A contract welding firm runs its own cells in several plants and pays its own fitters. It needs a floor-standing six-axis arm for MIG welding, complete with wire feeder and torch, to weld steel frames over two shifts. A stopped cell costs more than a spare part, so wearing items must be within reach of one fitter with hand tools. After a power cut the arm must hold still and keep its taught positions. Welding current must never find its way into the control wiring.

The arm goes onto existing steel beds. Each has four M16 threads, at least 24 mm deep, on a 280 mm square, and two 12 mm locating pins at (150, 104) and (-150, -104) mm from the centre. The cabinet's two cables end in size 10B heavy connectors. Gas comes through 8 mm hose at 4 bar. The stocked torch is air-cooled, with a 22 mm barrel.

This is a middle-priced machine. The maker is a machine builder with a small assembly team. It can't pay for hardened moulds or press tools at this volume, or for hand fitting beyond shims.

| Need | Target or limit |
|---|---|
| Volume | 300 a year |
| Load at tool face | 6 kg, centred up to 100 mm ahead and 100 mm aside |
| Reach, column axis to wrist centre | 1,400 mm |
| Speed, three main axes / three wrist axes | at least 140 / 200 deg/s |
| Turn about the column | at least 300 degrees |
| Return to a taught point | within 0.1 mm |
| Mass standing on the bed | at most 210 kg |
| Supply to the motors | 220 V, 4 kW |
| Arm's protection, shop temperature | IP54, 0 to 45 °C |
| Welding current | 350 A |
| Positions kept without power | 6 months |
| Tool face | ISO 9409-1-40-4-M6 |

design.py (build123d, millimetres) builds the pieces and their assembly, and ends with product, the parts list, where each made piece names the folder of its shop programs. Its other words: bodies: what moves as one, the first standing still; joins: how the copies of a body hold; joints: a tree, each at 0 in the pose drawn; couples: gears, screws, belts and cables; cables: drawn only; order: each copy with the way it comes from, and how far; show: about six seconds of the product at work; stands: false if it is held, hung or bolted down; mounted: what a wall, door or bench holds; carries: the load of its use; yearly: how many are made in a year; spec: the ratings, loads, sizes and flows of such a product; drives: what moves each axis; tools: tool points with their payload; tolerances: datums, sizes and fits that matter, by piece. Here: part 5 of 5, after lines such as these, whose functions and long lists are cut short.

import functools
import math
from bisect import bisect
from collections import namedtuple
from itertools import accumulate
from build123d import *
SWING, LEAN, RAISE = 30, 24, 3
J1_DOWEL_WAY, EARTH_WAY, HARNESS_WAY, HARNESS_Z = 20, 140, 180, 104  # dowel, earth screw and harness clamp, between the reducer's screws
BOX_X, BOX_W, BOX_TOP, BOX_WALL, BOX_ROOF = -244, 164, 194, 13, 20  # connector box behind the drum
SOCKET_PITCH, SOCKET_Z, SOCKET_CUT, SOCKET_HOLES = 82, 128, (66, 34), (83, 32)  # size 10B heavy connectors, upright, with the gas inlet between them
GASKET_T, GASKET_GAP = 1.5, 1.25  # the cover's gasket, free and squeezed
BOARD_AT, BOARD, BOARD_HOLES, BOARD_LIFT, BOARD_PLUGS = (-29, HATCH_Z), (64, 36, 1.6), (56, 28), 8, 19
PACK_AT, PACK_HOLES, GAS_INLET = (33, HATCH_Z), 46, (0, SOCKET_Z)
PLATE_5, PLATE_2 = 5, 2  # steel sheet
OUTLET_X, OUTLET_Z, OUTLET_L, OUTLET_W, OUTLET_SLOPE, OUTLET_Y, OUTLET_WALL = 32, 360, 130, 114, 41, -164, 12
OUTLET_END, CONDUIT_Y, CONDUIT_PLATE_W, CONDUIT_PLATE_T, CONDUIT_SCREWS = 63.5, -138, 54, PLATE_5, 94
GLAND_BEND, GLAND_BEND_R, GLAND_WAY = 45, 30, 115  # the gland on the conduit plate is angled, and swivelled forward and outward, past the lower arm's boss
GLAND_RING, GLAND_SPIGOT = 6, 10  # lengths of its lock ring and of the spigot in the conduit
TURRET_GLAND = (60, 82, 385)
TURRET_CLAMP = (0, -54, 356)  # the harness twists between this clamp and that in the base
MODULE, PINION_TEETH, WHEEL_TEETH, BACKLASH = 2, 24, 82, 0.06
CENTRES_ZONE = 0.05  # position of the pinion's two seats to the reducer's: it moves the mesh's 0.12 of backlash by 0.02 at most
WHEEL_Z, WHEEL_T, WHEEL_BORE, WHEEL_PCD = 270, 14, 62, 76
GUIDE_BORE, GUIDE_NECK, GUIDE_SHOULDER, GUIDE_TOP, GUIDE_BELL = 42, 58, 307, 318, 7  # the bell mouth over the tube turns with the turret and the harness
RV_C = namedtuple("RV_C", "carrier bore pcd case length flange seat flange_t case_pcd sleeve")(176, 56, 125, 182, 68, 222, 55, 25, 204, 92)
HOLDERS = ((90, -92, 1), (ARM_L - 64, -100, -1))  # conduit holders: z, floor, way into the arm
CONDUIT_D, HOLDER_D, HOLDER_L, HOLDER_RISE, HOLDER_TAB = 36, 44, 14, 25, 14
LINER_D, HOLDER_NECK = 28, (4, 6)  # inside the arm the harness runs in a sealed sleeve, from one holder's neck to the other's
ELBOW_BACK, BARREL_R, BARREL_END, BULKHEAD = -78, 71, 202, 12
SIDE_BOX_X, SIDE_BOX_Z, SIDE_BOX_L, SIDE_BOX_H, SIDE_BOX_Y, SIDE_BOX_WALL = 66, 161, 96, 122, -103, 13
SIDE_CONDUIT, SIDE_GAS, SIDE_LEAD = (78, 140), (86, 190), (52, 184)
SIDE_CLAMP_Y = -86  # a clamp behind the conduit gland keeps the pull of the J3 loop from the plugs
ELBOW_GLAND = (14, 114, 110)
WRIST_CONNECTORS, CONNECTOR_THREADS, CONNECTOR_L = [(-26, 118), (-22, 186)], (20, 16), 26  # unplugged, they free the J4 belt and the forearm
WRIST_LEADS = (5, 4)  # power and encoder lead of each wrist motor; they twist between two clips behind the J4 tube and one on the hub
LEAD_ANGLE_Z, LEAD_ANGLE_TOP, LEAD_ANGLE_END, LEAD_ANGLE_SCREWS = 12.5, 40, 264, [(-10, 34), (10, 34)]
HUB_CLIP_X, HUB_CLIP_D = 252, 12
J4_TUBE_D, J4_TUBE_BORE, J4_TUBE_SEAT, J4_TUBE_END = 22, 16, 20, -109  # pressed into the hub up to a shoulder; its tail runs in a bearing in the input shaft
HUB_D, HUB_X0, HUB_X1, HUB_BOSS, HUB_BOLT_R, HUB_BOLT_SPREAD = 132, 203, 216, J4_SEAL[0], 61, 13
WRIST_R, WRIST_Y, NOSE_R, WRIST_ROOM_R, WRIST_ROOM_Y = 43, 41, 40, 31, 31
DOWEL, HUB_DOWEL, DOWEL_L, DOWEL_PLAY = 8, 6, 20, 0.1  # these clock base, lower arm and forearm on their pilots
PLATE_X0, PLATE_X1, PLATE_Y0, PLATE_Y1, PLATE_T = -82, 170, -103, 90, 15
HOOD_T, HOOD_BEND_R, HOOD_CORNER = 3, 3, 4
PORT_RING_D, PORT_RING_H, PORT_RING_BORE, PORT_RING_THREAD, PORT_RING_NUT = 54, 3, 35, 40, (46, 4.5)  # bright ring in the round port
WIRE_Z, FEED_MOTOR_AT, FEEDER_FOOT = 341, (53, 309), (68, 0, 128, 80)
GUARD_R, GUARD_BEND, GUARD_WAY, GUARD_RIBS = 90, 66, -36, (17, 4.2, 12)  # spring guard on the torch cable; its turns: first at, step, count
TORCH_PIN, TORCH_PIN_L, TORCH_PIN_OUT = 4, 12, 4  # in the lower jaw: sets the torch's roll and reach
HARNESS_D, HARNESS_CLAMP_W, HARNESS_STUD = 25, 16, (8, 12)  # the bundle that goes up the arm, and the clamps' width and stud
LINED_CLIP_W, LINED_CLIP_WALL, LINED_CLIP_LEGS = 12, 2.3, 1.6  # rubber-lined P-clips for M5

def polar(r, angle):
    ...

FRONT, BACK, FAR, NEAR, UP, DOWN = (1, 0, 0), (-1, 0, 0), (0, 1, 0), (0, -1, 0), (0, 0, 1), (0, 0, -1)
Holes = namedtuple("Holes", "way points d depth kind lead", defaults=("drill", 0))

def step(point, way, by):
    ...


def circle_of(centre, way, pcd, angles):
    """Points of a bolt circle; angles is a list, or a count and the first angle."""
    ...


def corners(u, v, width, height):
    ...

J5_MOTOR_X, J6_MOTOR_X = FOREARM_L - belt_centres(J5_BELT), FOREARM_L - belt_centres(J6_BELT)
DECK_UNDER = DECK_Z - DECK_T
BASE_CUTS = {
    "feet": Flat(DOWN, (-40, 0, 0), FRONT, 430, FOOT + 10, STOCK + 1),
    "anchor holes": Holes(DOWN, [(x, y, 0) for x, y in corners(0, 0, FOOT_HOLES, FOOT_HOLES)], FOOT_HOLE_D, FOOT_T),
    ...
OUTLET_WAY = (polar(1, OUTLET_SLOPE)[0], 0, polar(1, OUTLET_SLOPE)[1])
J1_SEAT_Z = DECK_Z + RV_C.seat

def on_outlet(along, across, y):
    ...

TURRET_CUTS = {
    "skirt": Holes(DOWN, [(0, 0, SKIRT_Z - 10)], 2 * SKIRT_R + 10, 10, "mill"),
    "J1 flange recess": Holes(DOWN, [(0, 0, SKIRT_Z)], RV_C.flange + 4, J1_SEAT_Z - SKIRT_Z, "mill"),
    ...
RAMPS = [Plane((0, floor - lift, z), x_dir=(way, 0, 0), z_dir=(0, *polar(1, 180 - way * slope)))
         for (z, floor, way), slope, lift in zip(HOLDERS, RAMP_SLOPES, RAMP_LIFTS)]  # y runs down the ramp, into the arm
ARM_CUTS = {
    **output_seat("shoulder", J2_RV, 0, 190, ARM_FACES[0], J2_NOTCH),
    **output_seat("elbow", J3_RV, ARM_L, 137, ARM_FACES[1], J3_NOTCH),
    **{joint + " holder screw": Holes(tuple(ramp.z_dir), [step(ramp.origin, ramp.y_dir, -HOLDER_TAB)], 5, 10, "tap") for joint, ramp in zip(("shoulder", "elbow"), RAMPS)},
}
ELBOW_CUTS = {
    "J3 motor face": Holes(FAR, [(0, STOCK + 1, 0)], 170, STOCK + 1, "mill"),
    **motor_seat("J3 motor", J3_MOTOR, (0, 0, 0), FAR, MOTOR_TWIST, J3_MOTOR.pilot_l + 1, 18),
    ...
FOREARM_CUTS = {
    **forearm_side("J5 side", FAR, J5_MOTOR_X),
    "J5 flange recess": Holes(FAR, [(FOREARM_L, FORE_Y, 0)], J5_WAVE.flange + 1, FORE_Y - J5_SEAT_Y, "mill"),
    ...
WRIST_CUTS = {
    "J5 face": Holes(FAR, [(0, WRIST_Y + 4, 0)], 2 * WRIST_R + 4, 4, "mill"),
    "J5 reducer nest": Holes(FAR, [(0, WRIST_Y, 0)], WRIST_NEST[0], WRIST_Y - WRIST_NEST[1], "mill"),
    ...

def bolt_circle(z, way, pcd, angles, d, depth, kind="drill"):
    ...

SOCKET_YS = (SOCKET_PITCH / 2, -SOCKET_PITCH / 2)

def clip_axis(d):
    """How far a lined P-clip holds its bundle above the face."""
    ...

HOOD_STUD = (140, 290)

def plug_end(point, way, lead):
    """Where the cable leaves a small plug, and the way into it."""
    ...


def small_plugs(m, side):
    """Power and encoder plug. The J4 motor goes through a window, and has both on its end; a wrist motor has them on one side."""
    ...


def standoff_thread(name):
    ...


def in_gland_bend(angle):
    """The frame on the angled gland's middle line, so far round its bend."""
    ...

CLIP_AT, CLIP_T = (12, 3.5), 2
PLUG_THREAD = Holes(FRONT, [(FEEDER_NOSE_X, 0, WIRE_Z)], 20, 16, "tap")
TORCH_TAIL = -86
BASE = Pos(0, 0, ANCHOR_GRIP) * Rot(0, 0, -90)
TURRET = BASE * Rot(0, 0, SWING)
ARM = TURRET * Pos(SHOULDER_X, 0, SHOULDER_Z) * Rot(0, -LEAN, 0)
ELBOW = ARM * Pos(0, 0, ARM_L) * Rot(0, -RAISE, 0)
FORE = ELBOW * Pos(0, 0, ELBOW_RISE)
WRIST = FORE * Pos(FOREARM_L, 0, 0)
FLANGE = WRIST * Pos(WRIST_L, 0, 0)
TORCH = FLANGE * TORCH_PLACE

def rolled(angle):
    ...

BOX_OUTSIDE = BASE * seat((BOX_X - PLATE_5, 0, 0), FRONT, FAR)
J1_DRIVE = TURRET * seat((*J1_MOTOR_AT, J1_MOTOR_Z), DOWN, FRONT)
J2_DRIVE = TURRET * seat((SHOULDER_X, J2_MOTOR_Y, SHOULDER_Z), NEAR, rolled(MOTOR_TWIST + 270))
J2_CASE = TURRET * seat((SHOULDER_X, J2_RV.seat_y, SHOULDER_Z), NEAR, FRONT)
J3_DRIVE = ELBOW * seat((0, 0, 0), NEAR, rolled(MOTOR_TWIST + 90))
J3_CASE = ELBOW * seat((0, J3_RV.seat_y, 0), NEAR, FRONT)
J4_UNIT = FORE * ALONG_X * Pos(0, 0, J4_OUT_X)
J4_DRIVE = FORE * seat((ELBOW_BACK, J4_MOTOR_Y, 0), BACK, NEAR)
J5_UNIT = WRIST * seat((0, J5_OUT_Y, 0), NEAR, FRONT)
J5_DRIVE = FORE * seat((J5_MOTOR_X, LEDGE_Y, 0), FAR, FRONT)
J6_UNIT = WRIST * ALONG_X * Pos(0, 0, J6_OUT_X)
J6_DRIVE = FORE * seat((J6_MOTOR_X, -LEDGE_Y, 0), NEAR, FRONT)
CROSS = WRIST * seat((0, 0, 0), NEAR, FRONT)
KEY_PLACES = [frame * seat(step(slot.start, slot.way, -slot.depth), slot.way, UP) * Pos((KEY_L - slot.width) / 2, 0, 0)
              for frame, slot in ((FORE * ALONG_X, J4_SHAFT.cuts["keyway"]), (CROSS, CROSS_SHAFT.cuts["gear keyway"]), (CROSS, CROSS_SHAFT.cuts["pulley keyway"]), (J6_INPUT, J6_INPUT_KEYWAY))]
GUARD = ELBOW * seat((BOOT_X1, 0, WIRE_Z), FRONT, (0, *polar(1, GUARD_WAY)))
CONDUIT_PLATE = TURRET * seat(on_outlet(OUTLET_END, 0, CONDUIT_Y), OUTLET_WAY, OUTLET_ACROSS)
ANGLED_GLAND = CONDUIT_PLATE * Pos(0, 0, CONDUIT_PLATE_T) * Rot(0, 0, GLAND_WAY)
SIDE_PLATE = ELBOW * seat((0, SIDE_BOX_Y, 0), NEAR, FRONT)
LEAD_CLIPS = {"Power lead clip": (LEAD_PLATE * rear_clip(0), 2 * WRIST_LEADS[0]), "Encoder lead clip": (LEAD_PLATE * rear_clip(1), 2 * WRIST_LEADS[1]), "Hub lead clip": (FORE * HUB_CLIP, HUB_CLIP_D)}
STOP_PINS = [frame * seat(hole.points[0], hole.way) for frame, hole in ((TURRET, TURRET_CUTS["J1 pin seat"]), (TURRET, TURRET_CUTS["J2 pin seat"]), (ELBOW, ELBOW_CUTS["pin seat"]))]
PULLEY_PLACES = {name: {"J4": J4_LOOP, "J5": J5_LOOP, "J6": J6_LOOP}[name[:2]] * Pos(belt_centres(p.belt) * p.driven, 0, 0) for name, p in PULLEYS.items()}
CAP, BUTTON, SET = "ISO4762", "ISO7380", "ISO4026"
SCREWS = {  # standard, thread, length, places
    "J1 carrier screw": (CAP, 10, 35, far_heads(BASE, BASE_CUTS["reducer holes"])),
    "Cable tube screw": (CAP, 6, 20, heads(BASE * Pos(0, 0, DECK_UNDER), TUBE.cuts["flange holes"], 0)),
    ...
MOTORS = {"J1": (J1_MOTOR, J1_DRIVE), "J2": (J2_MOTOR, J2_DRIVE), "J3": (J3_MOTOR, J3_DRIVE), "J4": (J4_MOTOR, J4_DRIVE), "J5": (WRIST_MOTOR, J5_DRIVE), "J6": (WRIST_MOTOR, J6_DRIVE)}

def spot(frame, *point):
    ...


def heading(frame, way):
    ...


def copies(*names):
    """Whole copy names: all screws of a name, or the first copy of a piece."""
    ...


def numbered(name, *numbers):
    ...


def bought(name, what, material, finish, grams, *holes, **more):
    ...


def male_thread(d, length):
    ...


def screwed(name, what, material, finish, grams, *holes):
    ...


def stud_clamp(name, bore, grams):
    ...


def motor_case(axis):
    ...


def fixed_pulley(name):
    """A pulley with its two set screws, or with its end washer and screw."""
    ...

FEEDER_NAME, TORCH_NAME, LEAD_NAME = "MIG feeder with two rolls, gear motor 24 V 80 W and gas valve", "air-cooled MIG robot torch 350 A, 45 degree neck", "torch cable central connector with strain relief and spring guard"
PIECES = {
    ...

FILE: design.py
    **screwed("Board standoff", "hexagon standoff M3 x 8, male and female", "brass", "brass", 2, standoff_thread("Board standoff")),
    **screwed("Lead plate standoff", "hexagon standoff M4 x 40, male and female", "steel", "zinc steel", 13, standoff_thread("Lead plate standoff")),
    **bought("Power socket", "heavy connector socket 10B with two locking levers, coding pins left, 42 poles 10 A, motor power and brakes", "aluminium", "grey paint", 170),
    **bought("Signal socket", "heavy connector socket 10B with two locking levers, coding pins right, 42 poles, encoders and feeder", "aluminium", "grey paint", 170),
    **bought("Encoder battery", "primary lithium battery 3.6 V 2.4 Ah, two ER14250 in a screwed holder, with fuse and plug", "ABS", "black plastic", 32),
    **bought("Conduit holder", "reducing conduit coupling 36 to 28 mm, IP66, with a fixing foot", "PA6", "black plastic", 16),
    **bought("Hood clip", "nylon P-clip 4 mm, 12 wide, M6, black", "PA6", "black plastic", 1),
    **stud_clamp("Harness clamp", GUIDE_BORE, 75),
    **stud_clamp("Turret harness clamp", HARNESS_D, 50),
    **stud_clamp("Elbow harness clamp", HARNESS_D, 45),
    **{k: v for name, (_, d) in LEAD_CLIPS.items() for k, v in bought(name, f"cushioned steel loop clip for a bundle of {d} mm, M5", "zinc steel", "zinc steel", 6.5).items()},
    **bought("Hood port ring", "lead-through bush M40x1.5, chromed", "brass", "chrome", 48, threads=[male_thread(PORT_RING_THREAD, HOOD_T + PORT_RING_NUT[1])]),
    **bought("Hood port nut", "gland lock nut M40x1.5", "brass", "nickel", 22, bolt_circle(0, DOWN, 0, [0], PORT_RING_THREAD, PORT_RING_NUT[1], "tap through")),
    **bought("Insulating bush", "insulating shoulder bush for M6, glass-epoxy, 8 x 8 with a collar 12 x 2", "FR4", "black plastic", 1),
    **bought("Stop buffer", "polyurethane buffer sleeve 26 x 19.5 x 37, 90 Shore A", "TPU", "#6b4a26 rubber", 10),
    **bought("J2 rear buffer", "polyurethane buffer 20 x 9, 90 Shore A, with M6 stud", "TPU", "#8a5a36 rubber", 9, threads=[{"male": True, "d": 6, "pitch": 1, "from": [0, 0, 0], "to": [0, 0, -10]}]),
    **bought("Tube grommet", "edge grommet for a tube of 16 mm bore", "rubber NBR", "black rubber", 1),
    "Feeder plate washer": {"bought": "ISO7089 M8"},
    "Hood clip nut": {"bought": "ISO4032 M6"},
    "Anchor washer": {"bought": "ISO7089 M16"},
    "Base earth washer": {"bought": "ISO7089 M6"},
    **bought("Base earth lock washer", "spring lock washer M6, DIN 127 B, 6.1 x 11.8 x 1.6", "zinc steel", "zinc steel", 0.9),
    "J2 output washer": {"bought": "ISO7089 M12"},
    "J3 output washer": {"bought": "ISO7089 M8"},
    "Knuckle pin": {"bought": "ISO2338 4x24"},
    "Torch pin": {"bought": f"ISO2338 {TORCH_PIN}x{TORCH_PIN_L}"},
    "Reducer dowel": {"bought": f"ISO2338 {DOWEL}x{DOWEL_L}"},
    "Hub dowel": {"bought": f"ISO2338 {HUB_DOWEL}x{DOWEL_L}"},
    **bought("Flange pin", "insulating dowel pin 6 f7 x 20, zirconia", "ceramic", "white plastic", 3),
    **bought("Feeder frame", FEEDER_NAME, "aluminium", "#3a3b40 paint", 900, PLUG_THREAD),
    **bought("Feeder motor", FEEDER_NAME, "steel", "chrome", 1300),
    **bought("Feeder drive roll", FEEDER_NAME, "steel", "bright steel", 140),
    **bought("Feeder pressure roll", FEEDER_NAME, "steel", "bright steel", 140),
    **bought("Feeder tension knob", FEEDER_NAME, "PA6", "black plastic", 20),
    **bought("Feeder tension sleeve", FEEDER_NAME, "steel", "chrome", 22),
    **bought("Feeder gas valve", FEEDER_NAME, "brass", "#c0202a plastic", 50),
    **bought("Torch plug", LEAD_NAME, "brass", "brass", 190, threads=[{"male": True, "d": 20, "pitch": 1.5, "from": [0, 0, 0], "to": [0, 0, -14]}]),
    **bought("Torch strain relief", LEAD_NAME, "PA6", "#b0163a plastic", 220),
    **bought("Torch cable guard", LEAD_NAME, "spring steel", "blackened steel", 60),
    **bought("Torch body", TORCH_NAME, "PA6", "#2b2c30 plastic", 260),
    **bought("Torch neck nut", TORCH_NAME, "brass", "brass", 50),
    **bought("Torch neck", TORCH_NAME, "copper", "black rubber", 140),
    **bought("Torch insulator", TORCH_NAME, "phenolic laminate", "#b5342a plastic", 3),
    **bought("Torch nozzle seat", TORCH_NAME, "brass", "brass", 42),
    **bought("Torch nozzle", TORCH_NAME, "copper", "chrome", 70),
    **bought("Torch contact tip", TORCH_NAME, "copper", "copper", 50),
    **{name: {"bought": f"{standard} M{m}x{length}"} for name, (standard, m, length, _) in SCREWS.items()},
}

WASHERS, BUSHES = numbered("Feeder plate washer", 1, 2, 3, 4), numbered("Insulating bush", 1, 2, 3, 4)
J2_WASHERS, J3_WASHERS = [numbered(axis + " output washer", *range(1, 10)) for axis in ("J2", "J3")]
TORCH_PARTS = copies("Torch body", "Torch neck nut", "Torch neck", "Torch insulator", "Torch nozzle seat", "Torch nozzle", "Torch contact tip")
FEEDER_PARTS = copies("Feeder frame", "Feeder motor", "Feeder drive roll", "Feeder pressure roll", "Feeder tension knob", "Feeder tension sleeve", "Feeder gas valve")
BODIES = {
    "base": copies("Base"),
    "turret": copies("Turret", "J1 reducer case", "J1 O-ring", "J1 case screw", "J1 shaft seal", "J1 cable guide", "Pinion bearing outer ring", "J1 motor screw", "Turret cover", "Turret cover screw", "Conduit plate",
                     "Conduit plate screw", "Angled conduit gland", "Turret gland", "Turret harness clamp", "Drain plug-2", "J2 rear buffer", "J2 reducer case", "J2 O-ring", "J2 case screw", "J2 motor screw") + motor_case("J1") + motor_case("J2")
              + [c for name in ("Grease nipple", "Stop pin", "Stop buffer", "Stop pin screw", "Motor O-ring") for c in numbered(name, 1, 2)],
    "lower arm": copies("Lower arm", "J2 reducer output", "J2 output screw", "J3 reducer output", "J3 output screw", "Conduit holder-1", "Conduit holder-2", "Holder screw")
                 + copies("J2 output O-ring", "J3 output O-ring") + numbered("Drain plug", 3, 4) + numbered("Reducer dowel", 2, 3) + J2_WASHERS + J3_WASHERS,
    "elbow": copies("Elbow housing", "Elbow rear cover", "Rear cover screw", "Elbow box plate", "Box plate screw", "Conduit gland", "Gas coupling-2", "Lead gland", "Elbow gland", "Grease nipple-3", "Motor O-ring-3",
                    "Stop pin-3", "Stop buffer-3", "Stop pin screw-3", "J3 reducer case", "J3 O-ring", "J3 case screw", "J3 motor screw", "J4 reducer housing", "J4 case screw", "J4 bearing outer ring",
                    "J4 motor plate", "J4 motor screw", "J4 plate screw", "J4 belt", "Feeder plate", "Feeder plate screw", "Feeder screw", "Feeder hood", "Hood screw", "Hood clip", "Hood clip screw", "Hood clip nut",
                    "J4 shaft guard", "J4 guard collar", "Elbow harness clamp", "Lead plate standoff-1", "Lead plate standoff-2", "J4 lead plate", "Lead plate screw", "Power lead clip", "Encoder lead clip",
                    "Lead clip screw-1", "Lead clip screw-2", "J4 shaft seal", "Wrist connector", "Wrist encoder connector", "Hood port ring", "Hood port nut", "Torch plug", "Torch strain relief", "Torch cable guard")
             + motor_case("J3") + motor_case("J4") + FEEDER_PARTS + WASHERS,
    "forearm": copies("Forearm", "Forearm bolt", "J4 reducer output", "J4 hub", "J4 hub screw", "J4 cable tube", "Tube bearing inner ring", "Hub dowel", "Hanger screw", "Forearm cover-1", "Forearm cover-2", "Forearm cover screw",
                      "Wrist motor plate-1", "Wrist motor plate-2", "J5 motor screw", "J6 motor screw", "J5 plate screw", "J6 plate screw", "J5 belt", "J6 belt", "J5 reducer housing", "J5 case screw",
                      "J5 bearing outer ring", "Tube grommet-1", "Tube grommet-2", "J4 lead angle", "Lead angle screw", "Hub lead clip", "Lead clip screw-3") + motor_case("J5") + motor_case("J6"),
    "wrist": copies("Wrist body", "J5 reducer output", "J5 output screw", "Wrist trunnion", "Trunnion screw", "J5 bearing inner ring", "J6 reducer housing", "J6 case screw", "Wrist grease plug")
             + numbered("Cross shaft bearing outer ring", 1, 2),
    "flange": copies("Tool flange", "J6 reducer output", "Tool flange screw", "Flange pin", "Insulating disc", "Bracket foot", "Bracket screw", "Bracket link", "Knuckle screw", "Torch clamp", "Link screw", "Link boss screw",
                     "Knuckle pin", "Torch pin", "Clamp cap", "Clamp screw") + BUSHES + TORCH_PARTS,
    "J1 input": copies("J1 reducer input", "J1 centre gear", "Centre gear screw"),
    "J1 rotor": copies("J1 motor rotor", "J1 pinion", "J1 pinion screw", "Pinion bearing inner ring"),
    "J2 rotor": copies("J2 motor rotor", "J2 reducer input gear", "Input gear screw-1"),
    "J3 rotor": copies("J3 motor rotor", "J3 reducer input gear", "Input gear screw-2"),
    "J4 input": copies("J4 reducer input", "J4 input shaft", "J4 shaft screw", "J4 bearing inner ring", "Tube bearing outer ring", "Shaft key-1") + fixed_pulley("J4 driven pulley"),
    "J4 rotor": copies("J4 motor rotor") + fixed_pulley("J4 motor pulley"),
    "J5 input": copies("J5 reducer input") + fixed_pulley("J5 driven pulley"),
    "J5 rotor": copies("J5 motor rotor") + fixed_pulley("J5 motor pulley"),
    "J6 input": copies("J6 reducer input", "Bevel gear-2", "Bevel shim", "Bevel spacer", "Shaft key-4") + numbered("Set screw", 11, 12),
    "J6 cross shaft": copies("J6 cross shaft", "Bevel gear-1", "Shaft key-2", "Shaft key-3") + numbered("Set screw", 9, 10) + numbered("Cross shaft bearing inner ring", 1, 2) + fixed_pulley("J6 driven pulley"),
    "J6 rotor": copies("J6 motor rotor") + fixed_pulley("J6 motor pulley"),
}


def hinge(name, on, moves, frame, way, limits=None, pose=0):
    """Limits count from the usual zero: lower arm upright, forearm level."""
    return {"name": name, "type": "hinge", "on": on, "moves": moves, "at": spot(frame, 0, 0, 0), "axis": heading(frame, way), **({"range": [v - pose for v in limits]} if limits else {})}

# The ranges are the controller's limits. Buffered stops lie behind them: J1 at 172 each way, J2 at 154 forward and 84 back, J3 at 134 up and 83 down.
# A stop pin bears its drive's peak torque; in a runaway at full speed it bends, takes up the energy, and is replaced.
# The wrist axes have software limits only. J5 tilts less far up than down, which leaves the torch cable its bend over the forearm.
# J4 and J6 have the bare arm's ranges; with the outer torch cable fitted, the cell's own limits keep their sum within half a turn each way.
JOINTS = [
    hinge("J1", "base", "turret", TURRET * Pos(0, 0, J1_SEAT_Z), UP, (-170, 170), SWING),
    hinge("J2", "turret", "lower arm", J2_CASE, DOWN, (-80, 150), -LEAN),
    hinge("J3", "lower arm", "elbow", J3_CASE, UP, (-80, 130), RAISE),
    hinge("J4", "elbow", "forearm", J4_UNIT, UP, (-170, 170)),
    hinge("J5", "forearm", "wrist", WRIST, NEAR, (-130, 105)),
    hinge("J6", "wrist", "flange", J6_UNIT, UP, (-360, 360)),
    hinge("J1 input", "turret", "J1 input", TURRET * Pos(0, 0, WHEEL_Z), UP),
    hinge("J1 rotor", "turret", "J1 rotor", J1_DRIVE, DOWN),
    hinge("J2 rotor", "turret", "J2 rotor", J2_DRIVE, DOWN),
    hinge("J3 rotor", "elbow", "J3 rotor", J3_DRIVE, UP),
    hinge("J4 input", "elbow", "J4 input", J4_UNIT, UP),
    hinge("J4 rotor", "elbow", "J4 rotor", J4_DRIVE, DOWN),
    hinge("J5 input", "forearm", "J5 input", J5_UNIT, UP),
    hinge("J5 rotor", "forearm", "J5 rotor", J5_DRIVE, DOWN),
    hinge("J6 input", "wrist", "J6 input", J6_UNIT, UP),
    hinge("J6 cross shaft", "wrist", "J6 cross shaft", CROSS * Pos(0, 0, WRIST_Y), UP),
    hinge("J6 rotor", "forearm", "J6 rotor", J6_DRIVE, UP),
]


def geared(follows, drive, ratio, between, **more):
    return {"follows": follows, "drive": drive, "ratio": ratio, "between": copies(*between), **more}


def belted(axis, drive):
    return {"follows": axis + " rotor", "drive": drive, "between": copies(axis + " motor pulley", axis + " driven pulley"), "belt": axis + " belt-1"}


COUPLES = [
    geared("J1 input", "J1", 32.5, ("J1 reducer input", "J1 reducer carrier"), unit=True),
    geared("J1 rotor", "J1 input", -WHEEL_TEETH / PINION_TEETH, ("J1 pinion", "J1 centre gear")),
    geared("J2 rotor", "J2", 121, ("J2 reducer input gear", "J2 reducer output"), unit=True),
    geared("J3 rotor", "J3", -108, ("J3 reducer input gear", "J3 reducer output"), unit=True),
    geared("J4 input", "J4", -50, ("J4 reducer input", "J4 reducer output"), unit=True), belted("J4", "J4 input"),
    geared("J5 input", "J5", -80, ("J5 reducer input", "J5 reducer output"), unit=True), belted("J5", "J5 input"),
    geared("J6 input", "J6", -50, ("J6 reducer input", "J6 reducer output"), unit=True),
    geared("J6 cross shaft", "J6 input", -1, ("Bevel gear-1", "Bevel gear-2")), belted("J6", "J6 cross shaft"),  # counted against the wrist; when J5 tilts, the J6 motor also turns by that angle
]
# Ratios in all are 111, 121, 108, 80, 100 and 50. At an axis's top speed its motor runs at 3,100 to 3,900 rpm, within the 5,000 that these motors may run for a short time.
DRIVES = [{"joint": axis, "by": copies(axis + " motor stator", axis + " motor rotor"), "rated": rated, "peak": peak, "speed": speed, "brake": True, **({"with": "J5"} if axis == "J6" else {})}
          for axis, rated, peak, speed in (("J1", 490, 1225, 170), ("J2", 600, 1500, 160), ("J3", 245, 612, 170), ("J4", 39, 98, 294), ("J5", 22, 43, 220), ("J6", 11, 33, 430))]


def put(frame, way, travel, *names):
    return {"put": [c for n in names for c in ([n] if n[0] == "@" else copies(n))], "from": heading(frame, way), "travel": travel}


def fasten(*names):
    """Screws go in along their own axes, those that point the same way in one step."""
    steps = {}
    for copy in copies(*names):
        name, number = copy.rsplit("-", 1)
        standard, _, length, places = SCREWS[name]
        way = heading(places[int(number) - 1], UP)
        steps.setdefault((name, *[round(w, 3) for w in way]), {"put": [], "from": way, "travel": length + (14 if standard == SET else 2)})["put"].append(copy)
    return list(steps.values())


def group(name, first, *steps):
    return {"group": name, "steps": [{"put": first}, *steps]}


def motor_unit(axis):
    return motor_case(axis) + copies(axis + " motor rotor")


def fit_pulley(name):
    parts = fixed_pulley(name)
    return [*[put(PULLEY_PLACES[name], UP, 35, c) for c in parts if "screw" not in c], *fasten(*[c for c in parts if "screw" in c])]


def fit_key(k):
    return put(KEY_PLACES[k - 1], UP, 6, f"Shaft key-{k}")


def belt_drive(axis, plate, travel):
    # With the motor slid inward, the belt is hung on the motor pulley and pushed sideways onto the driven one; the plate is then drawn back by a spring balance and screwed down.
    frame = MOTORS[axis][1]
    return [group(axis + " drive", motor_unit(axis), put(frame, UP, 35, plate), *fasten(axis + " motor screw"), *fit_pulley(axis + " motor pulley")),
            put(frame, UP, travel, f"@{axis} drive"), {"put": [axis + " belt-1"], "in_place": "wound"}, *fasten(axis + " plate screw")]


def coaxial_drive(axis, number):
    frame = MOTORS[axis][1]
    return [group(axis + " drive", motor_unit(axis), put(frame, UP, 40, axis + " reducer input gear"), *fasten(f"Input gear screw-{number}")),
            put(frame, DOWN, 10, f"Motor O-ring-{number + 1}"), put(frame, DOWN, 90, f"@{axis} drive"), *fasten(axis + " motor screw")]


def stop_pin(k):
    return [put(STOP_PINS[k - 1], UP, 60, f"Stop pin-{k}"), put(STOP_PINS[k - 1], UP, 45, f"Stop buffer-{k}"), *fasten(f"Stop pin screw-{k}")]


ORDER = [  # the harness is pulled in and the reducers are filled with grease before the plates and covers go on, which the steps leave out
    {"put": ["Base-1"]},
    put(BASE, UP, 50, "J1 stop block"), *fasten("Stop block screw"),
    group("J1 reducer", copies("J1 reducer carrier", "J1 reducer case", "J1 reducer input"), put(BASE, UP, 20, "J1 O-ring"), put(BASE, UP, 20, "J1 centre gear"), *fasten("Centre gear screw"),
          put(BASE, DOWN, 15, "Reducer dowel-1")),
    group("turret", ["Turret-1"], put(BASE, DOWN, 100, "J1 cable guide"), put(BASE, DOWN, 90, "J1 shaft seal"), put(BASE, DOWN, 90, "@J1 reducer"), *fasten("J1 case screw")),
    put(BASE, UP, 10, "J1 drain O-ring"), put(BASE, UP, 60, "@turret"), *fasten("J1 carrier screw"),
    group("J1 tube", ["J1 cable tube-1"], put(BASE, UP, 115, "Tube O-ring")), put(BASE, DOWN, 150, "@J1 tube"), *fasten("Cable tube screw"),
    put(BASE, DOWN, 20, "Harness clamp", "Base earth washer"), put(BASE, DOWN, 20, "Base earth lock washer"), *fasten("Base earth screw"),
    put(BASE, DOWN, 15, "Bottom plate"), *fasten("Bottom plate screw"),
    *[{"put": [f"Anchor washer-{k + 1}"], "path": [heading(BASE, (0, 0, 10)), heading(BASE, (0, y, 0))]} for k, (_, y) in enumerate(corners(0, 0, 0, 120))], *fasten("Anchor bolt"),
    group("J1 pinion", ["J1 pinion-1"], put(BASE, UP, 90, "Pinion bearing inner ring", "Pinion bearing outer ring")),
    group("J1 drive", motor_unit("J1"), put(BASE, DOWN, 40, "@J1 pinion"), *fasten("J1 pinion screw")),
    put(BASE, UP, 10, "Motor O-ring-1"), put(BASE, UP, 135, "@J1 drive"), *fasten("J1 motor screw"),
    *stop_pin(1), *stop_pin(2), put(BASE, UP, 15, "J2 rear buffer", "Grease nipple-2"), put(TURRET, FRONT, 20, "Grease nipple-1"), *fasten("Drain plug-1", "Drain plug-2"),
    group("J2 reducer", copies("J2 reducer case", "J2 reducer output"), put(TURRET, FAR, 25, "J2 O-ring"), put(TURRET, NEAR, 15, "Reducer dowel-2")),
    put(TURRET, NEAR, 60, "@J2 reducer"), *fasten("J2 case screw"), *coaxial_drive("J2", 1),
    group("lower arm", ["Lower arm-1"], put(TURRET, FAR, 40, "J2 output O-ring", "J3 output O-ring"), *fasten("Drain plug-3", "Drain plug-4")),
    put(TURRET, NEAR, 40, "@lower arm"), put(TURRET, NEAR, 30, *J2_WASHERS), *fasten("J2 output screw"),
    group("J3 reducer", copies("J3 reducer case", "J3 reducer output"), put(ELBOW, FAR, 25, "J3 O-ring"), put(ELBOW, NEAR, 15, "Reducer dowel-3")),
    group("J4 reducer", copies("J4 reducer housing", "J4 reducer output", "J4 reducer input"), put(FORE, BACK, 20, "J4 input shaft"), *fasten("J4 shaft screw")),
    group("J4 guard", ["J4 guard collar-1"], put(FORE, BACK, 15, "J4 shaft guard")),
    group("elbow", ["Elbow housing-1"], put(ELBOW, NEAR, 60, "@J3 reducer"), *fasten("J3 case screw"), *coaxial_drive("J3", 2), *stop_pin(3), put(ELBOW, BACK, 20, "Grease nipple-3"), put(FORE, FRONT, 280, "@J4 guard"),
          put(FORE, FRONT, 320, "@J4 reducer"), *fasten("J4 case screw"), put(FORE, FRONT, 15, "J4 shaft seal"), put(FORE, BACK, 45, "J4 bearing inner ring", "J4 bearing outer ring"),
          fit_key(1), *fit_pulley("J4 driven pulley"), *belt_drive("J4", "J4 motor plate", 160), put(ELBOW, BACK, 20, "Wrist connector", "Wrist encoder connector")),
    put(ELBOW, FAR, 45, "@elbow"), put(ELBOW, NEAR, 30, *J3_WASHERS), *fasten("J3 output screw"),
    group("J4 hub", ["J4 hub-1"], put(FORE, BACK, 25, "J4 cable tube"), put(FORE, FRONT, 20, "Hub dowel")),
    put(FORE, FRONT, 335, "@J4 hub"), *fasten("J4 hub screw"), put(FORE, BACK, 12, "Tube bearing inner ring", "Tube bearing outer ring"),
    put(FORE, FRONT, 20, "Tube grommet-2"), put(FORE, BACK, 10, "Tube grommet-1"),
    put(FORE, BACK, 15, "Lead plate standoff-1", "Lead plate standoff-2"), put(FORE, BACK, 10, "J4 lead plate"), *fasten("Lead plate screw"), put(FORE, BACK, 10, "Power lead clip", "Encoder lead clip"),
    put(FORE, FRONT, 10, "J4 lead angle"), *fasten("Lead angle screw"), put(FORE, DOWN, 10, "Hub lead clip"), *fasten("Lead clip screw"),
    put(FORE, FRONT, 65, "Forearm"), *fasten("Hanger screw"),
    *[{"put": numbered("Forearm bolt", 2 * k + 1, 2 * k + 2), "path": [heading(FORE, (32, 0, 0)), heading(FORE, (0, *polar(40, 90 * k)))]} for k in range(4)],
    put(FORE, FRONT, 110, "Wrist body"), put(FORE, FAR, 40, "J5 reducer housing", "J5 reducer output", "J5 reducer input"), *fasten("J5 case screw", "J5 output screw"),
    group("trunnion", ["Wrist trunnion-1"], put(FORE, FAR, 30, "J5 bearing inner ring", "J5 bearing outer ring"),
          put(FORE, FAR, 10, "Cross shaft bearing inner ring-1", "Cross shaft bearing outer ring-1"), put(FORE, NEAR, 10, "Cross shaft bearing inner ring-2", "Cross shaft bearing outer ring-2"),
          put(FORE, NEAR, 45, "J6 cross shaft"), fit_key(2), put(FORE, FAR, 20, "Bevel gear-1"), *fasten(*numbered("Set screw", 9, 10))),
    put(FORE, NEAR, 55, "@trunnion"), *fasten("Trunnion screw"),
    group("J6 reducer", copies("J6 reducer housing", "J6 reducer output", "J6 reducer input"), put(FORE, BACK, 45, "Bevel spacer"), put(FORE, BACK, 20, "Bevel shim"),
          fit_key(4), put(FORE, BACK, 20, "Bevel gear-2"), *fasten(*numbered("Set screw", 11, 12))),
    put(FORE, FRONT, 90, "@J6 reducer"), *fasten("J6 case screw", "Wrist grease plug"), put(FORE, FRONT, 10, "Tool flange"), *fasten("Tool flange screw"),
    *fit_pulley("J5 driven pulley"), *belt_drive("J5", "Wrist motor plate-1", 115), fit_key(3), *fit_pulley("J6 driven pulley"), *belt_drive("J6", "Wrist motor plate-2", 115),
    put(FORE, FAR, 30, "Forearm cover-1"), put(FORE, NEAR, 30, "Forearm cover-2"), *fasten("Forearm cover screw"),
    put(ELBOW, BACK, 45, "Elbow rear cover"), *fasten("Rear cover screw"), put(ELBOW, FAR, 15, "Elbow gland"),
    {"put": ["Turret harness clamp-1"], "path": [heading(TURRET, move) for move in ((0, 0, 13), (OUTLET_X, -30, 8), (0, -110, 0))]},
    {"put": ["Elbow harness clamp-1"], "path": [heading(ELBOW, move) for move in ((0, 0, 14), (0, -40, 0))]},
    put(ELBOW, NEAR, 15, "Elbow box plate"), *fasten("Box plate screw"), put(ELBOW, NEAR, 15, "Conduit gland", "Gas coupling-2", "Lead gland"),
    put(ARM, NEAR, 50, "Conduit holder-1", "Conduit holder-2"), *fasten("Holder screw"),
    group("conduit plate", ["Conduit plate-1"], put(CONDUIT_PLATE, UP, 12, "Angled conduit gland")), put(CONDUIT_PLATE, UP, 6, "@conduit plate"), *fasten("Conduit plate screw"),
    put(TURRET, NEAR, 15, "Turret cover"), *fasten("Turret cover screw"), put(TURRET, UP, 15, "Turret gland"),
    group("connector plate", ["Connector plate-1"], put(BASE, BACK, 20, "Power socket", "Signal socket", "Gas coupling-1"), *fasten("Socket screw")),
    put(BASE, BACK, 30, "@connector plate"), *fasten("Connector plate screw"),
    group("battery cover", ["Battery cover-1"], put(BASE, FRONT, 10, "Battery cover gasket"), put(BASE, FRONT, 10, *numbered("Board standoff", 1, 2, 3, 4), "Encoder battery"),
          put(BASE, FRONT, 10, "Battery board"), *fasten("Board screw", "Pack screw")),
    put(BASE, BACK, 60, "@battery cover"), *fasten("Battery cover screw"),
    put(ELBOW, UP, 20, "Feeder plate"), put(ELBOW, UP, 20, *WASHERS), *fasten("Feeder plate screw"), put(ELBOW, UP, 20, *FEEDER_PARTS), *fasten("Feeder screw"),
    put(ELBOW, FRONT, 20, "Torch plug", "Torch strain relief", "Torch cable guard"),
    group("hood", ["Feeder hood-1"], put(ELBOW, NEAR, 10, "Hood port ring"), put(ELBOW, FAR, 10, "Hood port nut"),
          *fasten("Hood clip screw"), put(ELBOW, FAR, 15, "Hood clip"), put(ELBOW, FAR, 15, "Hood clip nut")), put(ELBOW, NEAR, 30, "@hood"), *fasten("Hood screw"),
    put(FORE, FRONT, 12, "Flange pin"), put(FORE, FRONT, 20, "Insulating disc"), put(FORE, FRONT, 20, "Bracket foot"), put(FORE, FRONT, 20, *BUSHES), *fasten("Bracket screw"),
    group("link", ["Bracket link-1"], put(FORE, NEAR, 15, "Knuckle pin")), put(FORE, FAR, 20, "@link"), *fasten("Knuckle screw", "Link boss screw"),
    group("clamp", ["Torch clamp-1"], put(TORCH, UP, 25, "Torch pin")), put(TORCH, FRONT, 15, "@clamp"), *fasten("Link screw"),
    put(TORCH, UP, 25, *TORCH_PARTS), put(TORCH, UP, 25, "Clamp cap"), *fasten("Clamp screw"),
]

# ---------------------------------------------------------------- Cables
LINKS = {"base": BASE, "turret": TURRET, "lower arm": ARM, "elbow": ELBOW, "forearm": FORE, "wrist": WRIST, "flange": TORCH}
Stop = namedtuple("Stop", "link point way")


def on(link, *stops):
    """Points of a cable's way in a link's frame; a fourth entry is the way it runs there."""
    return [Stop(link, Vector(spot(LINKS[link], *s[:3])), Vector(heading(LINKS[link], s[3])).normalized() if len(s) > 3 else None) for s in stops]


def smooth(stops):
    """Gives each point that has no way the one between its neighbours."""
    legs = [(b.point - a.point).normalized() for a, b in zip(stops, stops[1:])]
    return [s if s.way is not None else s._replace(way=(a + b).normalized()) for s, a, b in zip(stops, legs[:1] + legs, legs + legs[-1:])]


def strand(stops, side, r, angle):
    """One cable of a bundle, r from its middle; angle counts from side, and the bundle is not twisted."""
    out = []
    for s in smooth(stops):
        side = (side - s.way * side.dot(s.way)).normalized()
        u, v = polar(r, angle)
        out.append(s._replace(point=s.point + side * u + s.way.cross(side) * v))
    return out


def cable(d, finish, *parts):
    return {"d": d, "finish": finish, "through": [[s.link, [round(v, 2) for v in s.point], [round(v, 4) for v in s.way]] for s in smooth([s for part in parts for s in part])]}


def in_gland(angle, past=0):
    frame = ANGLED_GLAND * in_gland_bend(angle)
    return Stop("turret", Vector(spot(frame, 0, 0, past)), Vector(heading(frame, UP)))


def in_holder(k, *places):
    """Points on a conduit holder's axis, for a cable that runs up the arm."""
    ramp, (_, _, way) = RAMPS[k], HOLDERS[k]
    return on("lower arm", *[(*ramp.from_local_coords((0, y, HOLDER_RISE)), tuple(ramp.y_dir * way)) for y in places[::way]])


SOCKET_X = BOX_X - PLATE_5 + 14
LOWER_HOLDER, UPPER_HOLDER = [in_holder(k, -HOLDER_L / 2, HOLDER_NECK[0]) for k in (0, 1)]
LINER_START, LINER_END = [in_holder(k, HOLDER_NECK[1], HOLDER_L) for k in (0, 1)]
SIDE_OUT, CLIP_LEAD = SIDE_BOX_Y - CONDUIT_PLATE_T, (PLATE_Y0 + CLIP_AT[1], HOOD_STUD[1] - CLIP_AT[0])
HATCH_X = BOX_X - PLATE_5 - GASKET_GAP
THROUGH_J1 = on("base", (-100, 0, HARNESS_Z, FRONT), (-54, 0, HARNESS_Z, FRONT), (0, 0, DECK_UNDER - 12, UP)) + on("turret", (0, 0, GUIDE_TOP - GUIDE_BELL, UP))
IN_TURRET_CLAMP, IN_ELBOW_CLAMP = [on(link, *[(*step(at, way, k * HARNESS_CLAMP_W / 2), way) for k in (-1, 1)])
                                   for link, at, way in (("turret", TURRET_CLAMP, NEAR), ("elbow", (SIDE_CONDUIT[0], SIDE_CLAMP_Y, SIDE_CONDUIT[1]), FAR))]
LOWER_CONDUIT = ([in_gland(GLAND_BEND, GLAND_RING), in_gland(GLAND_BEND, GLAND_RING + GLAND_SPIGOT)] + on("turret", (208, -193, 439, (0.9, 0.2, 0.45)))
                 + on("lower arm", (68, -171, -2, (-0.2, 0, 1))) + LOWER_HOLDER)
UPPER_CONDUIT = (UPPER_HOLDER + on("lower arm", (-10, -162, 550))
                 + on("elbow", (-26, -178, 72), (6, -184, 108), (60, -168, 131), (SIDE_CONDUIT[0], SIDE_OUT - 10, SIDE_CONDUIT[1], FAR)))
THROUGH_ARM = LINER_START + on("lower arm", (0, -105, 148, UP), (0, -110, 432, UP)) + LINER_END
HARNESS = (THROUGH_J1 + IN_TURRET_CLAMP + on("turret", (8, -104, 353), (34, -133, 364), (*on_outlet(OUTLET_END - OUTLET_WALL, 0, CONDUIT_Y), OUTLET_WAY)) + [in_gland(0)] + LOWER_CONDUIT
           + THROUGH_ARM + UPPER_CONDUIT + IN_ELBOW_CLAMP)
TO_CONNECTORS = [on("elbow", (52, -38, z + bow), (0, -28, z), (ELBOW_BACK + BULKHEAD, y, z, BACK)) for (y, z), bow in zip(WRIST_CONNECTORS, (8, -14))]
FROM_CONNECTORS = [on("elbow", (ELBOW_BACK - CONNECTOR_L, y, z, BACK), (J4_TUBE_END - 2, y, z, BACK)) for y, z in WRIST_CONNECTORS]
THROUGH_J4 = on("forearm", (J4_TUBE_END - 2, 0, 0, FRONT), (HUB_X1 + 2, 0, 0, FRONT))
IN_HUB_CLIP = on("forearm", *[(HUB_CLIP_X + k * LINED_CLIP_W / 2, 0, LEAD_ANGLE_Z - clip_axis(HUB_CLIP_D), FRONT) for k in (-1, 1)])
TO_TURRET_GLAND = on("turret", (23, 38, 342, (0.57, 0.78, 0.2)), (*TURRET_GLAND[:2], TURRET_GLAND[2] - 10, UP), (*TURRET_GLAND[:2], TURRET_GLAND[2] + 20, UP))
TO_ELBOW_GLAND = on("elbow", (58, -36, 120), (24, 20, 108), (ELBOW_GLAND[0], 76, ELBOW_GLAND[2], FAR), (ELBOW_GLAND[0], ELBOW_GLAND[1] + 18, ELBOW_GLAND[2], FAR))
WRAPPED = smooth(on("elbow", (14, -152, 198, (-1, -0.2, 0)), (-70, -134, 174), (-158, -90, 124), (-194, -66, 172), (-186, -56, 250), (-128, -58, 306, (0.9, 0, 0.4))))
ACROSS_BASE, UPWARD, ELBOW_FORWARD, ELBOW_ACROSS = Vector(heading(BASE, FAR)), Vector(UP), Vector(heading(ELBOW, FRONT)), Vector(heading(ELBOW, FAR))
POWER, SIGNAL, ENCODER, EARTH = "black rubber", "#6f7480 rubber", "#e08a8f rubber", "#9acd32 rubber"
POLES = ((-1.25, "red rubber"), (1.25, "black rubber"))


def in_guard(angle):
    frame = GUARD * Pos(GUARD_R, 0, 0) * Rot(0, angle, 0)
    return Stop("elbow", Vector(spot(frame, -GUARD_R, 0, 0)), Vector(heading(frame, UP)))


def from_socket(row, z):
    return on("base", (SOCKET_X, SOCKET_YS[row], SOCKET_Z + z, FRONT))


def to_turret(row, z, angle, gland_angle):
    return from_socket(row, z) + strand(THROUGH_J1, ACROSS_BASE, 16.5, angle) + strand(TO_TURRET_GLAND, ACROSS_BASE, 5.6, gland_angle)


def to_elbow(row, z, angle):
    return from_socket(row, z) + strand(HARNESS, ACROSS_BASE, 8.6, angle)


def to_connector(row, z, angle, side):
    return to_elbow(row, z, angle) + strand(TO_CONNECTORS[row], UPWARD, 2.7, side)


def quarter_bend(a, b):
    """The middle of a right-angled bend between two points on the elbow."""
    run, bulge = b.point - a.point, math.sqrt(0.5) - 0.5
    return Stop("elbow", a.point + run / 2 + (a.way * run.dot(a.way) - b.way * run.dot(b.way)) * bulge, run.normalized())


def from_connector(row, side, tube_angle):
    """A lead turns through half a circle from its connector, through its clip, into the J4 tube, and goes on through the clip on the hub."""
    place, d = list(LEAD_CLIPS.values())[row]
    inward, across = Vector(heading(place, (BACK, FRONT)[row])), Vector(heading(place, NEAR))
    start, tube = strand(FROM_CONNECTORS[row], across, d / 4, side), strand(THROUGH_J4, ELBOW_ACROSS, 3.8, tube_angle)
    held = Stop("elbow", Vector(spot(place, 0, 0, clip_axis(d))) + across * polar(d / 4, side)[0], inward)
    return start + [quarter_bend(start[-1], held), held, quarter_bend(held, tube[0])] + tube + strand(IN_HUB_CLIP, ELBOW_ACROSS, (HUB_CLIP_D - WRIST_LEADS[0]) / 2, tube_angle)


def into_plug(link, axis, row):
    """The end of a small motor's power cable (row 0) or encoder cable (row 1)."""
    m, frame = MOTORS[axis]
    *point, way = plug_end(*small_plugs(m, -1 if axis == "J5" else 1)[row])
    return [Stop(link, Vector(spot(frame, *point)), Vector(heading(frame, way)))]


# The controller, with its six servo drivers, stop circuit and welding source, stands in a cabinet of its own. Supply rails:
#   motors    3 x 0-220 V from one driver each, power socket: J1 and J2 9.5 A (28 A peak), J3 5 A (15), J4 2.8 A (8.4), J5 and J6 1.1 A (3.3); the phases of J1, J2 and J3 take two poles each
#   earth     from the power socket to the base's earth screw, and by a core in each motor cable to the links; the hood stands on the insulating plate and has no bond, so that no welding current can reach the harness
#   brakes    24 V 3.2 A in all, from the drivers' brake outputs, which the stop button drops with the drives; two cores in each motor cable
#   encoders  5 V 0.9 A in all and RS-485, from the drivers, signal socket; 3.6 V 0.3 mA from the battery board keeps the turns counted
#   feeder    24 V 4 A from the welding source, signal socket: feed motor, gas valve and the control cores of the torch cable
#   welding   up to 350 A from the source's own lead, which plugs into the feeder's socket, through the torch cable to the tip, and back by the work lead
CABLES = [
    cable(8, POWER, to_turret(0, 26, 30, 0), on("turret", (72, 132, 470), (112, 166, 548), (88, 152, 586), (47, 134, 586, (-0.92, -0.38, -0.1)))),  # J1 motor and brake
    cable(6, ENCODER, to_turret(1, 26, 330, 90), on("turret", (70, 120, 470), (76, 150, 562), (64, 112, 602), (50, 76, 608), (15, 78, 608, (-0.92, 0.38, 0)))),  # J1 encoder
    cable(8, POWER, to_turret(0, -26, 150, 180), on("turret", (72, 114, 440), (114, 134, 404), (146, 116, 416), (159, 110, 433, rolled(48)))),  # J2 motor and brake
    cable(6, POWER, to_turret(1, -26, 210, 270), on("turret", (84, 118, 446), (106, 140, 460), (132, 140, 485, rolled(43)))),  # J2 encoder
    cable(7, POWER, to_elbow(0, 14, 45), strand(TO_ELBOW_GLAND, ELBOW_FORWARD, 2.8, 0), on("elbow", (40, 160, 84), (58, 130, 53, NEAR), (58, 98, 53, NEAR))),  # J3 motor and brake
    cable(5, POWER, to_elbow(1, 17, 0), strand(TO_ELBOW_GLAND, ELBOW_FORWARD, 3.8, 180), on("elbow", (5, 149, 94), (-2, 126, 72), (2, 115, 52, DOWN))),  # J3 encoder
    cable(6, POWER, to_elbow(0, 4, 92), on("elbow", (72, -40, 160), (66, -2, 176, FAR)), into_plug("elbow", "J4", 0)),  # J4 motor and brake
    cable(5, SIGNAL, to_elbow(1, 9, 322), on("elbow", (84, -38, 164), (74, 4, 183, FAR)), into_plug("elbow", "J4", 1)),  # J4 encoder
    # The J5 and J6 cables are parted at the two connectors in the elbow; their contacts go into the plugs after the leads are drawn through the tube.
    cable(5, POWER, to_connector(0, -6, 133, 0)), cable(5, POWER, to_connector(0, -15, 172, 180)),
    cable(4, SIGNAL, to_connector(1, 1, 287, 0)), cable(4, SIGNAL, to_connector(1, -7, 253, 180)),
    cable(5, POWER, from_connector(0, 180, 225), on("forearm", (325, -8, 16), (J6_MOTOR_X, -12, 33), (J5_MOTOR_X - 44, -21, 31)), into_plug("forearm", "J5", 0)),  # J5 motor and brake
    cable(4, SIGNAL, from_connector(1, 180, 135), on("forearm", (325, -16, 20), (J6_MOTOR_X, -22, 33), (J5_MOTOR_X - 40, -34, 29)), into_plug("forearm", "J5", 1)),  # J5 encoder
    cable(5, POWER, from_connector(0, 0, 315), on("forearm", (325, 8, 16), (J6_MOTOR_X, 18, 33), (J6_MOTOR_X + 18, 23, 30)), into_plug("forearm", "J6", 0)),  # J6 motor and brake
    cable(4, SIGNAL, from_connector(1, 0, 45), on("forearm", (325, 16, 20), (J6_MOTOR_X, 30, 32), (J6_MOTOR_X + 17, 36, 27)), into_plug("forearm", "J6", 1)),  # J6 encoder
    cable(6, "#aeb4c2 rubber", to_elbow(1, -16, 214),  # feeder lead
          on("elbow", (68, -50, 163), (SIDE_LEAD[0], SIDE_CLAMP_Y + 8, SIDE_LEAD[1], NEAR), (SIDE_LEAD[0], SIDE_OUT - 16, SIDE_LEAD[1], NEAR)), WRAPPED,
          on("elbow", (FEED_MOTOR_AT[0] - 31, -60, FEED_MOTOR_AT[1], FRONT))),
    cable(12, "#c5c9d4 plastic", WRAPPED),  # its spiral wrap
    cable(8, "#2456d6 plastic", on("base", (BOX_X + 7, *GAS_INLET, FRONT)), smooth(HARNESS),  # shielding gas, inside the arm
          on("elbow", (82, -53, 165, (0.16, 0, 1)), (SIDE_GAS[0], SIDE_CLAMP_Y + 8, SIDE_GAS[1], NEAR), (SIDE_GAS[0], SIDE_BOX_Y + 7, SIDE_GAS[1], NEAR))),
    cable(8, "#2456d6 plastic", on("elbow", (SIDE_GAS[0], SIDE_OUT - 16, SIDE_GAS[1], NEAR), (52, -164, 204), (-19, -162, 211), (-85, -140, 181), (-172, -92, 130), (-207, -62, 176), (-195, -42, 252),
                                   (-138, -28, 300), (14, -21, 290, FRONT))),  # shielding gas, to the valve
    *[cable(1.6, finish, on("base", (HATCH_X + 18, PACK_AT[0], PACK_AT[1] + 4 * pole, FRONT), (HATCH_X + 38, 12, BOARD_AT[1] + 2 * pole), (HATCH_X + 16, BOARD_AT[0] + BOARD_PLUGS + pole, BOARD_AT[1] + 5, BACK)))
      for pole, finish in POLES],  # battery to board
    cable(4, SIGNAL, on("base", (HATCH_X + 16, BOARD_AT[0] - BOARD_PLUGS, BOARD_AT[1], FRONT), (-124, -52, 30, FRONT), (-102, -53, 52, UP), (-124, -54, 74, BACK),
                        (SOCKET_X, SOCKET_YS[1] - 10, SOCKET_Z - 20, BACK))),  # board to the encoders, seven cores; its loop lets the battery cover be drawn out while it stays plugged in
    cable(4, EARTH, on("base", (SOCKET_X, SOCKET_YS[0] + 11, SOCKET_Z + 24, FRONT), (-150, 52, 136), (polar(RV_C.pcd / 2, EARTH_WAY)[0] - 6, polar(RV_C.pcd / 2, EARTH_WAY)[1], DECK_UNDER - 2.5, FRONT))),  # base earth

    cable(4, POWER, on("elbow", (FEED_MOTOR_AT[0] - 31, -66, FEED_MOTOR_AT[1] - 6, BACK), (8, -76, 284), (40, -90, 268), (HOOD_STUD[0] - 8, *CLIP_LEAD, FRONT), (HOOD_STUD[0] + 6, *CLIP_LEAD, FRONT),
                       (160, -78, 281), (142, -31, 290, FAR))),  # gas valve lead
    cable(CONDUIT_D, "#26262a rubber", LOWER_CONDUIT),
    cable(LINER_D, "#26262a rubber", THROUGH_ARM),  # silicone-coated glass sleeve
    cable(CONDUIT_D, "#26262a rubber", UPPER_CONDUIT),
    cable(16, "#26262a rubber", [in_guard(k * GUARD_BEND / 3) for k in range(4)], on("elbow", (464, 96, 264), (570, 122, 196)),  # torch cable: current, wire and gas
          on("flange", (-200, 96, -196), (-160, 90, -130), (-158, 76, -70), (-154, 30, -8), (TORCH_TAIL, 0, 0, FRONT))),
    cable(6, POWER, on("elbow", (126, -21, 352, FRONT), (195, -54, 295), (242, -48, 244), (262, -32, 262), (232, -10, 323, (-0.4, 0.3, 0.87)))),  # control lead of the torch cable
    cable(6, "#20243a rubber", on("elbow", (14, 0, WIRE_Z, BACK), (-110, 0, 334), (-238, 0, 304), (-382, 0, 245), (-508, 0, 177)),  # wire conduit to the drum, parked on the lower arm
          on("lower arm", (-574, -20, 610), (-569, -40, 489), (-462, -60, 371), (-302, -80, 301), (-74, -100, 243))),
]


def bored_seats(cuts, main, flanged=False, geared=()):
    """Every bored seat of a casting is H7. The datums are the main seat's floor, or the face for its flange, and its wall; seats that set a gear's centres are held close to them."""
    seats = {name: h for name, h in cuts.items() if isinstance(h, Holes) and h.kind == "bore"}
    h = seats[main]
    datums = [(0, h.d + 4) if flanged else (h.depth, h.d - 3), (h.depth / 2, h.d)]
    return {"general": "ISO 2768-mK", "datums": [circle_of(step(h.points[0], h.way, -depth), h.way, d, [90])[0] for depth, d in datums],
            "features": [{"at": step(h.points[0], h.way, -h.depth / 2), "d": h.d, "size": "H7", "ra": 1.6, **({"position": CENTRES_ZONE} if name in geared else {})} for name, h in seats.items()]}


product = {
    "name": "Six-axis MIG welding robot arm",
    "yearly": 300,
    "pieces": PIECES,
    "bodies": BODIES,
    "joins": [["J4 cable tube-1", "J4 hub-1", "press"], ["Torch body-1", "Torch clamp-1", "clamp"], ["Torch body-1", "Clamp cap-1", "clamp"], ["Flange pin-1", "Tool flange-1", "glue"],
              ["J1 shaft seal-1", "Turret-1", "press"], ["Pinion bearing inner ring-1", "J1 pinion-1", "press"], ["J4 bearing inner ring-1", "J4 input shaft-1", "press"],
              ["J5 bearing inner ring-1", "Wrist trunnion-1", "press"], ["Knuckle pin-1", "Bracket link-1", "press"],
              ["Tube grommet-1", "J4 cable tube-1", "press"], ["Tube grommet-2", "J4 cable tube-1", "press"], ["J4 shaft seal-1", "Elbow housing-1", "press"],
              ["Tube bearing outer ring-1", "J4 input shaft-1", "press"], ["Torch pin-1", "Torch clamp-1", "press"], ["Hub dowel-1", "J4 hub-1", "press"],
              ["J4 shaft guard-1", "J4 guard collar-1", "press"],
              *[[f"Reducer dowel-{k + 1}", name + "-1", "press"] for k, name in enumerate(("J1 reducer carrier", "J2 reducer output", "J3 reducer output"))],
              *[[f"Stop buffer-{k}", f"Stop pin-{k}", "press"] for k in (1, 2, 3)]],
    "joints": JOINTS,
    "couples": COUPLES,
    "drives": DRIVES,
    "tools": [{"on": "Tool flange-1", "at": spot(FLANGE, 0, 0, 0), "payload_kg": 6}],
    "cables": CABLES,
    "order": ORDER,
    "show": [
        {"move": {"J1": -55, "J2": 50, "J3": -8, "J4": 0, "J5": -20, "J6": 0}, "seconds": 1.6},
        {"move": {"J1": -35, "J2": 47, "J3": -14, "J4": 12, "J5": -24, "J6": -25}, "seconds": 1.1, "steady": True},
        {"move": {"J1": -10, "J2": 50, "J3": -8, "J4": -12, "J5": -20, "J6": 25}, "seconds": 1.1, "steady": True},
        {"move": {"J1": 25, "J2": 62, "J3": 12, "J4": 40, "J5": -65, "J6": -60}, "seconds": 1},
        {"move": {"J1": 0, "J2": 0, "J3": 0, "J4": 0, "J5": 60, "J6": 0}, "seconds": 1.3},
        {"move": {"J5": 0}, "seconds": 0.5}],
    "carries": [{"on": ["Feeder plate-1"], "newtons": 150}],
    "tolerances": {"Base": bored_seats(BASE_CUTS, "reducer seat"), "Lower arm": bored_seats(ARM_CUTS, "shoulder output seat"),
                   "Turret": bored_seats(TURRET_CUTS, "J1 reducer seat", flanged=True, geared=("J1 motor pilot", "pinion bearing seat")),
                   "Elbow housing": bored_seats(ELBOW_CUTS, "reducer seat", flanged=True), "Forearm": bored_seats(FOREARM_CUTS, "hub seat"), "Wrist body": bored_seats(WRIST_CUTS, "J5 output seat")},
    "stands": False,
    "mounted": copies("Base", "Anchor bolt"),
    # IP 54 is the arm's; the feeder stands open under its hood. The gas goes on from the elbow by a hose to the feeder's valve, and through the torch cable to the nozzle
    "spec": {"grams": 188000, "volts": 220, "ip": 54, "watts": 4000, "celsius": [0, 45],  # 180 kg arm and an estimated 8 kg of feeder, hood, bracket and torch
             "flows": [{"of": "shielding gas", "bar": 4, "in": spot(BOX_OUTSIDE, *GAS_INLET, -14), "out": spot(SIDE_PLATE, *SIDE_GAS, CONDUIT_PLATE_T + 14), "bore": 5}]},
}
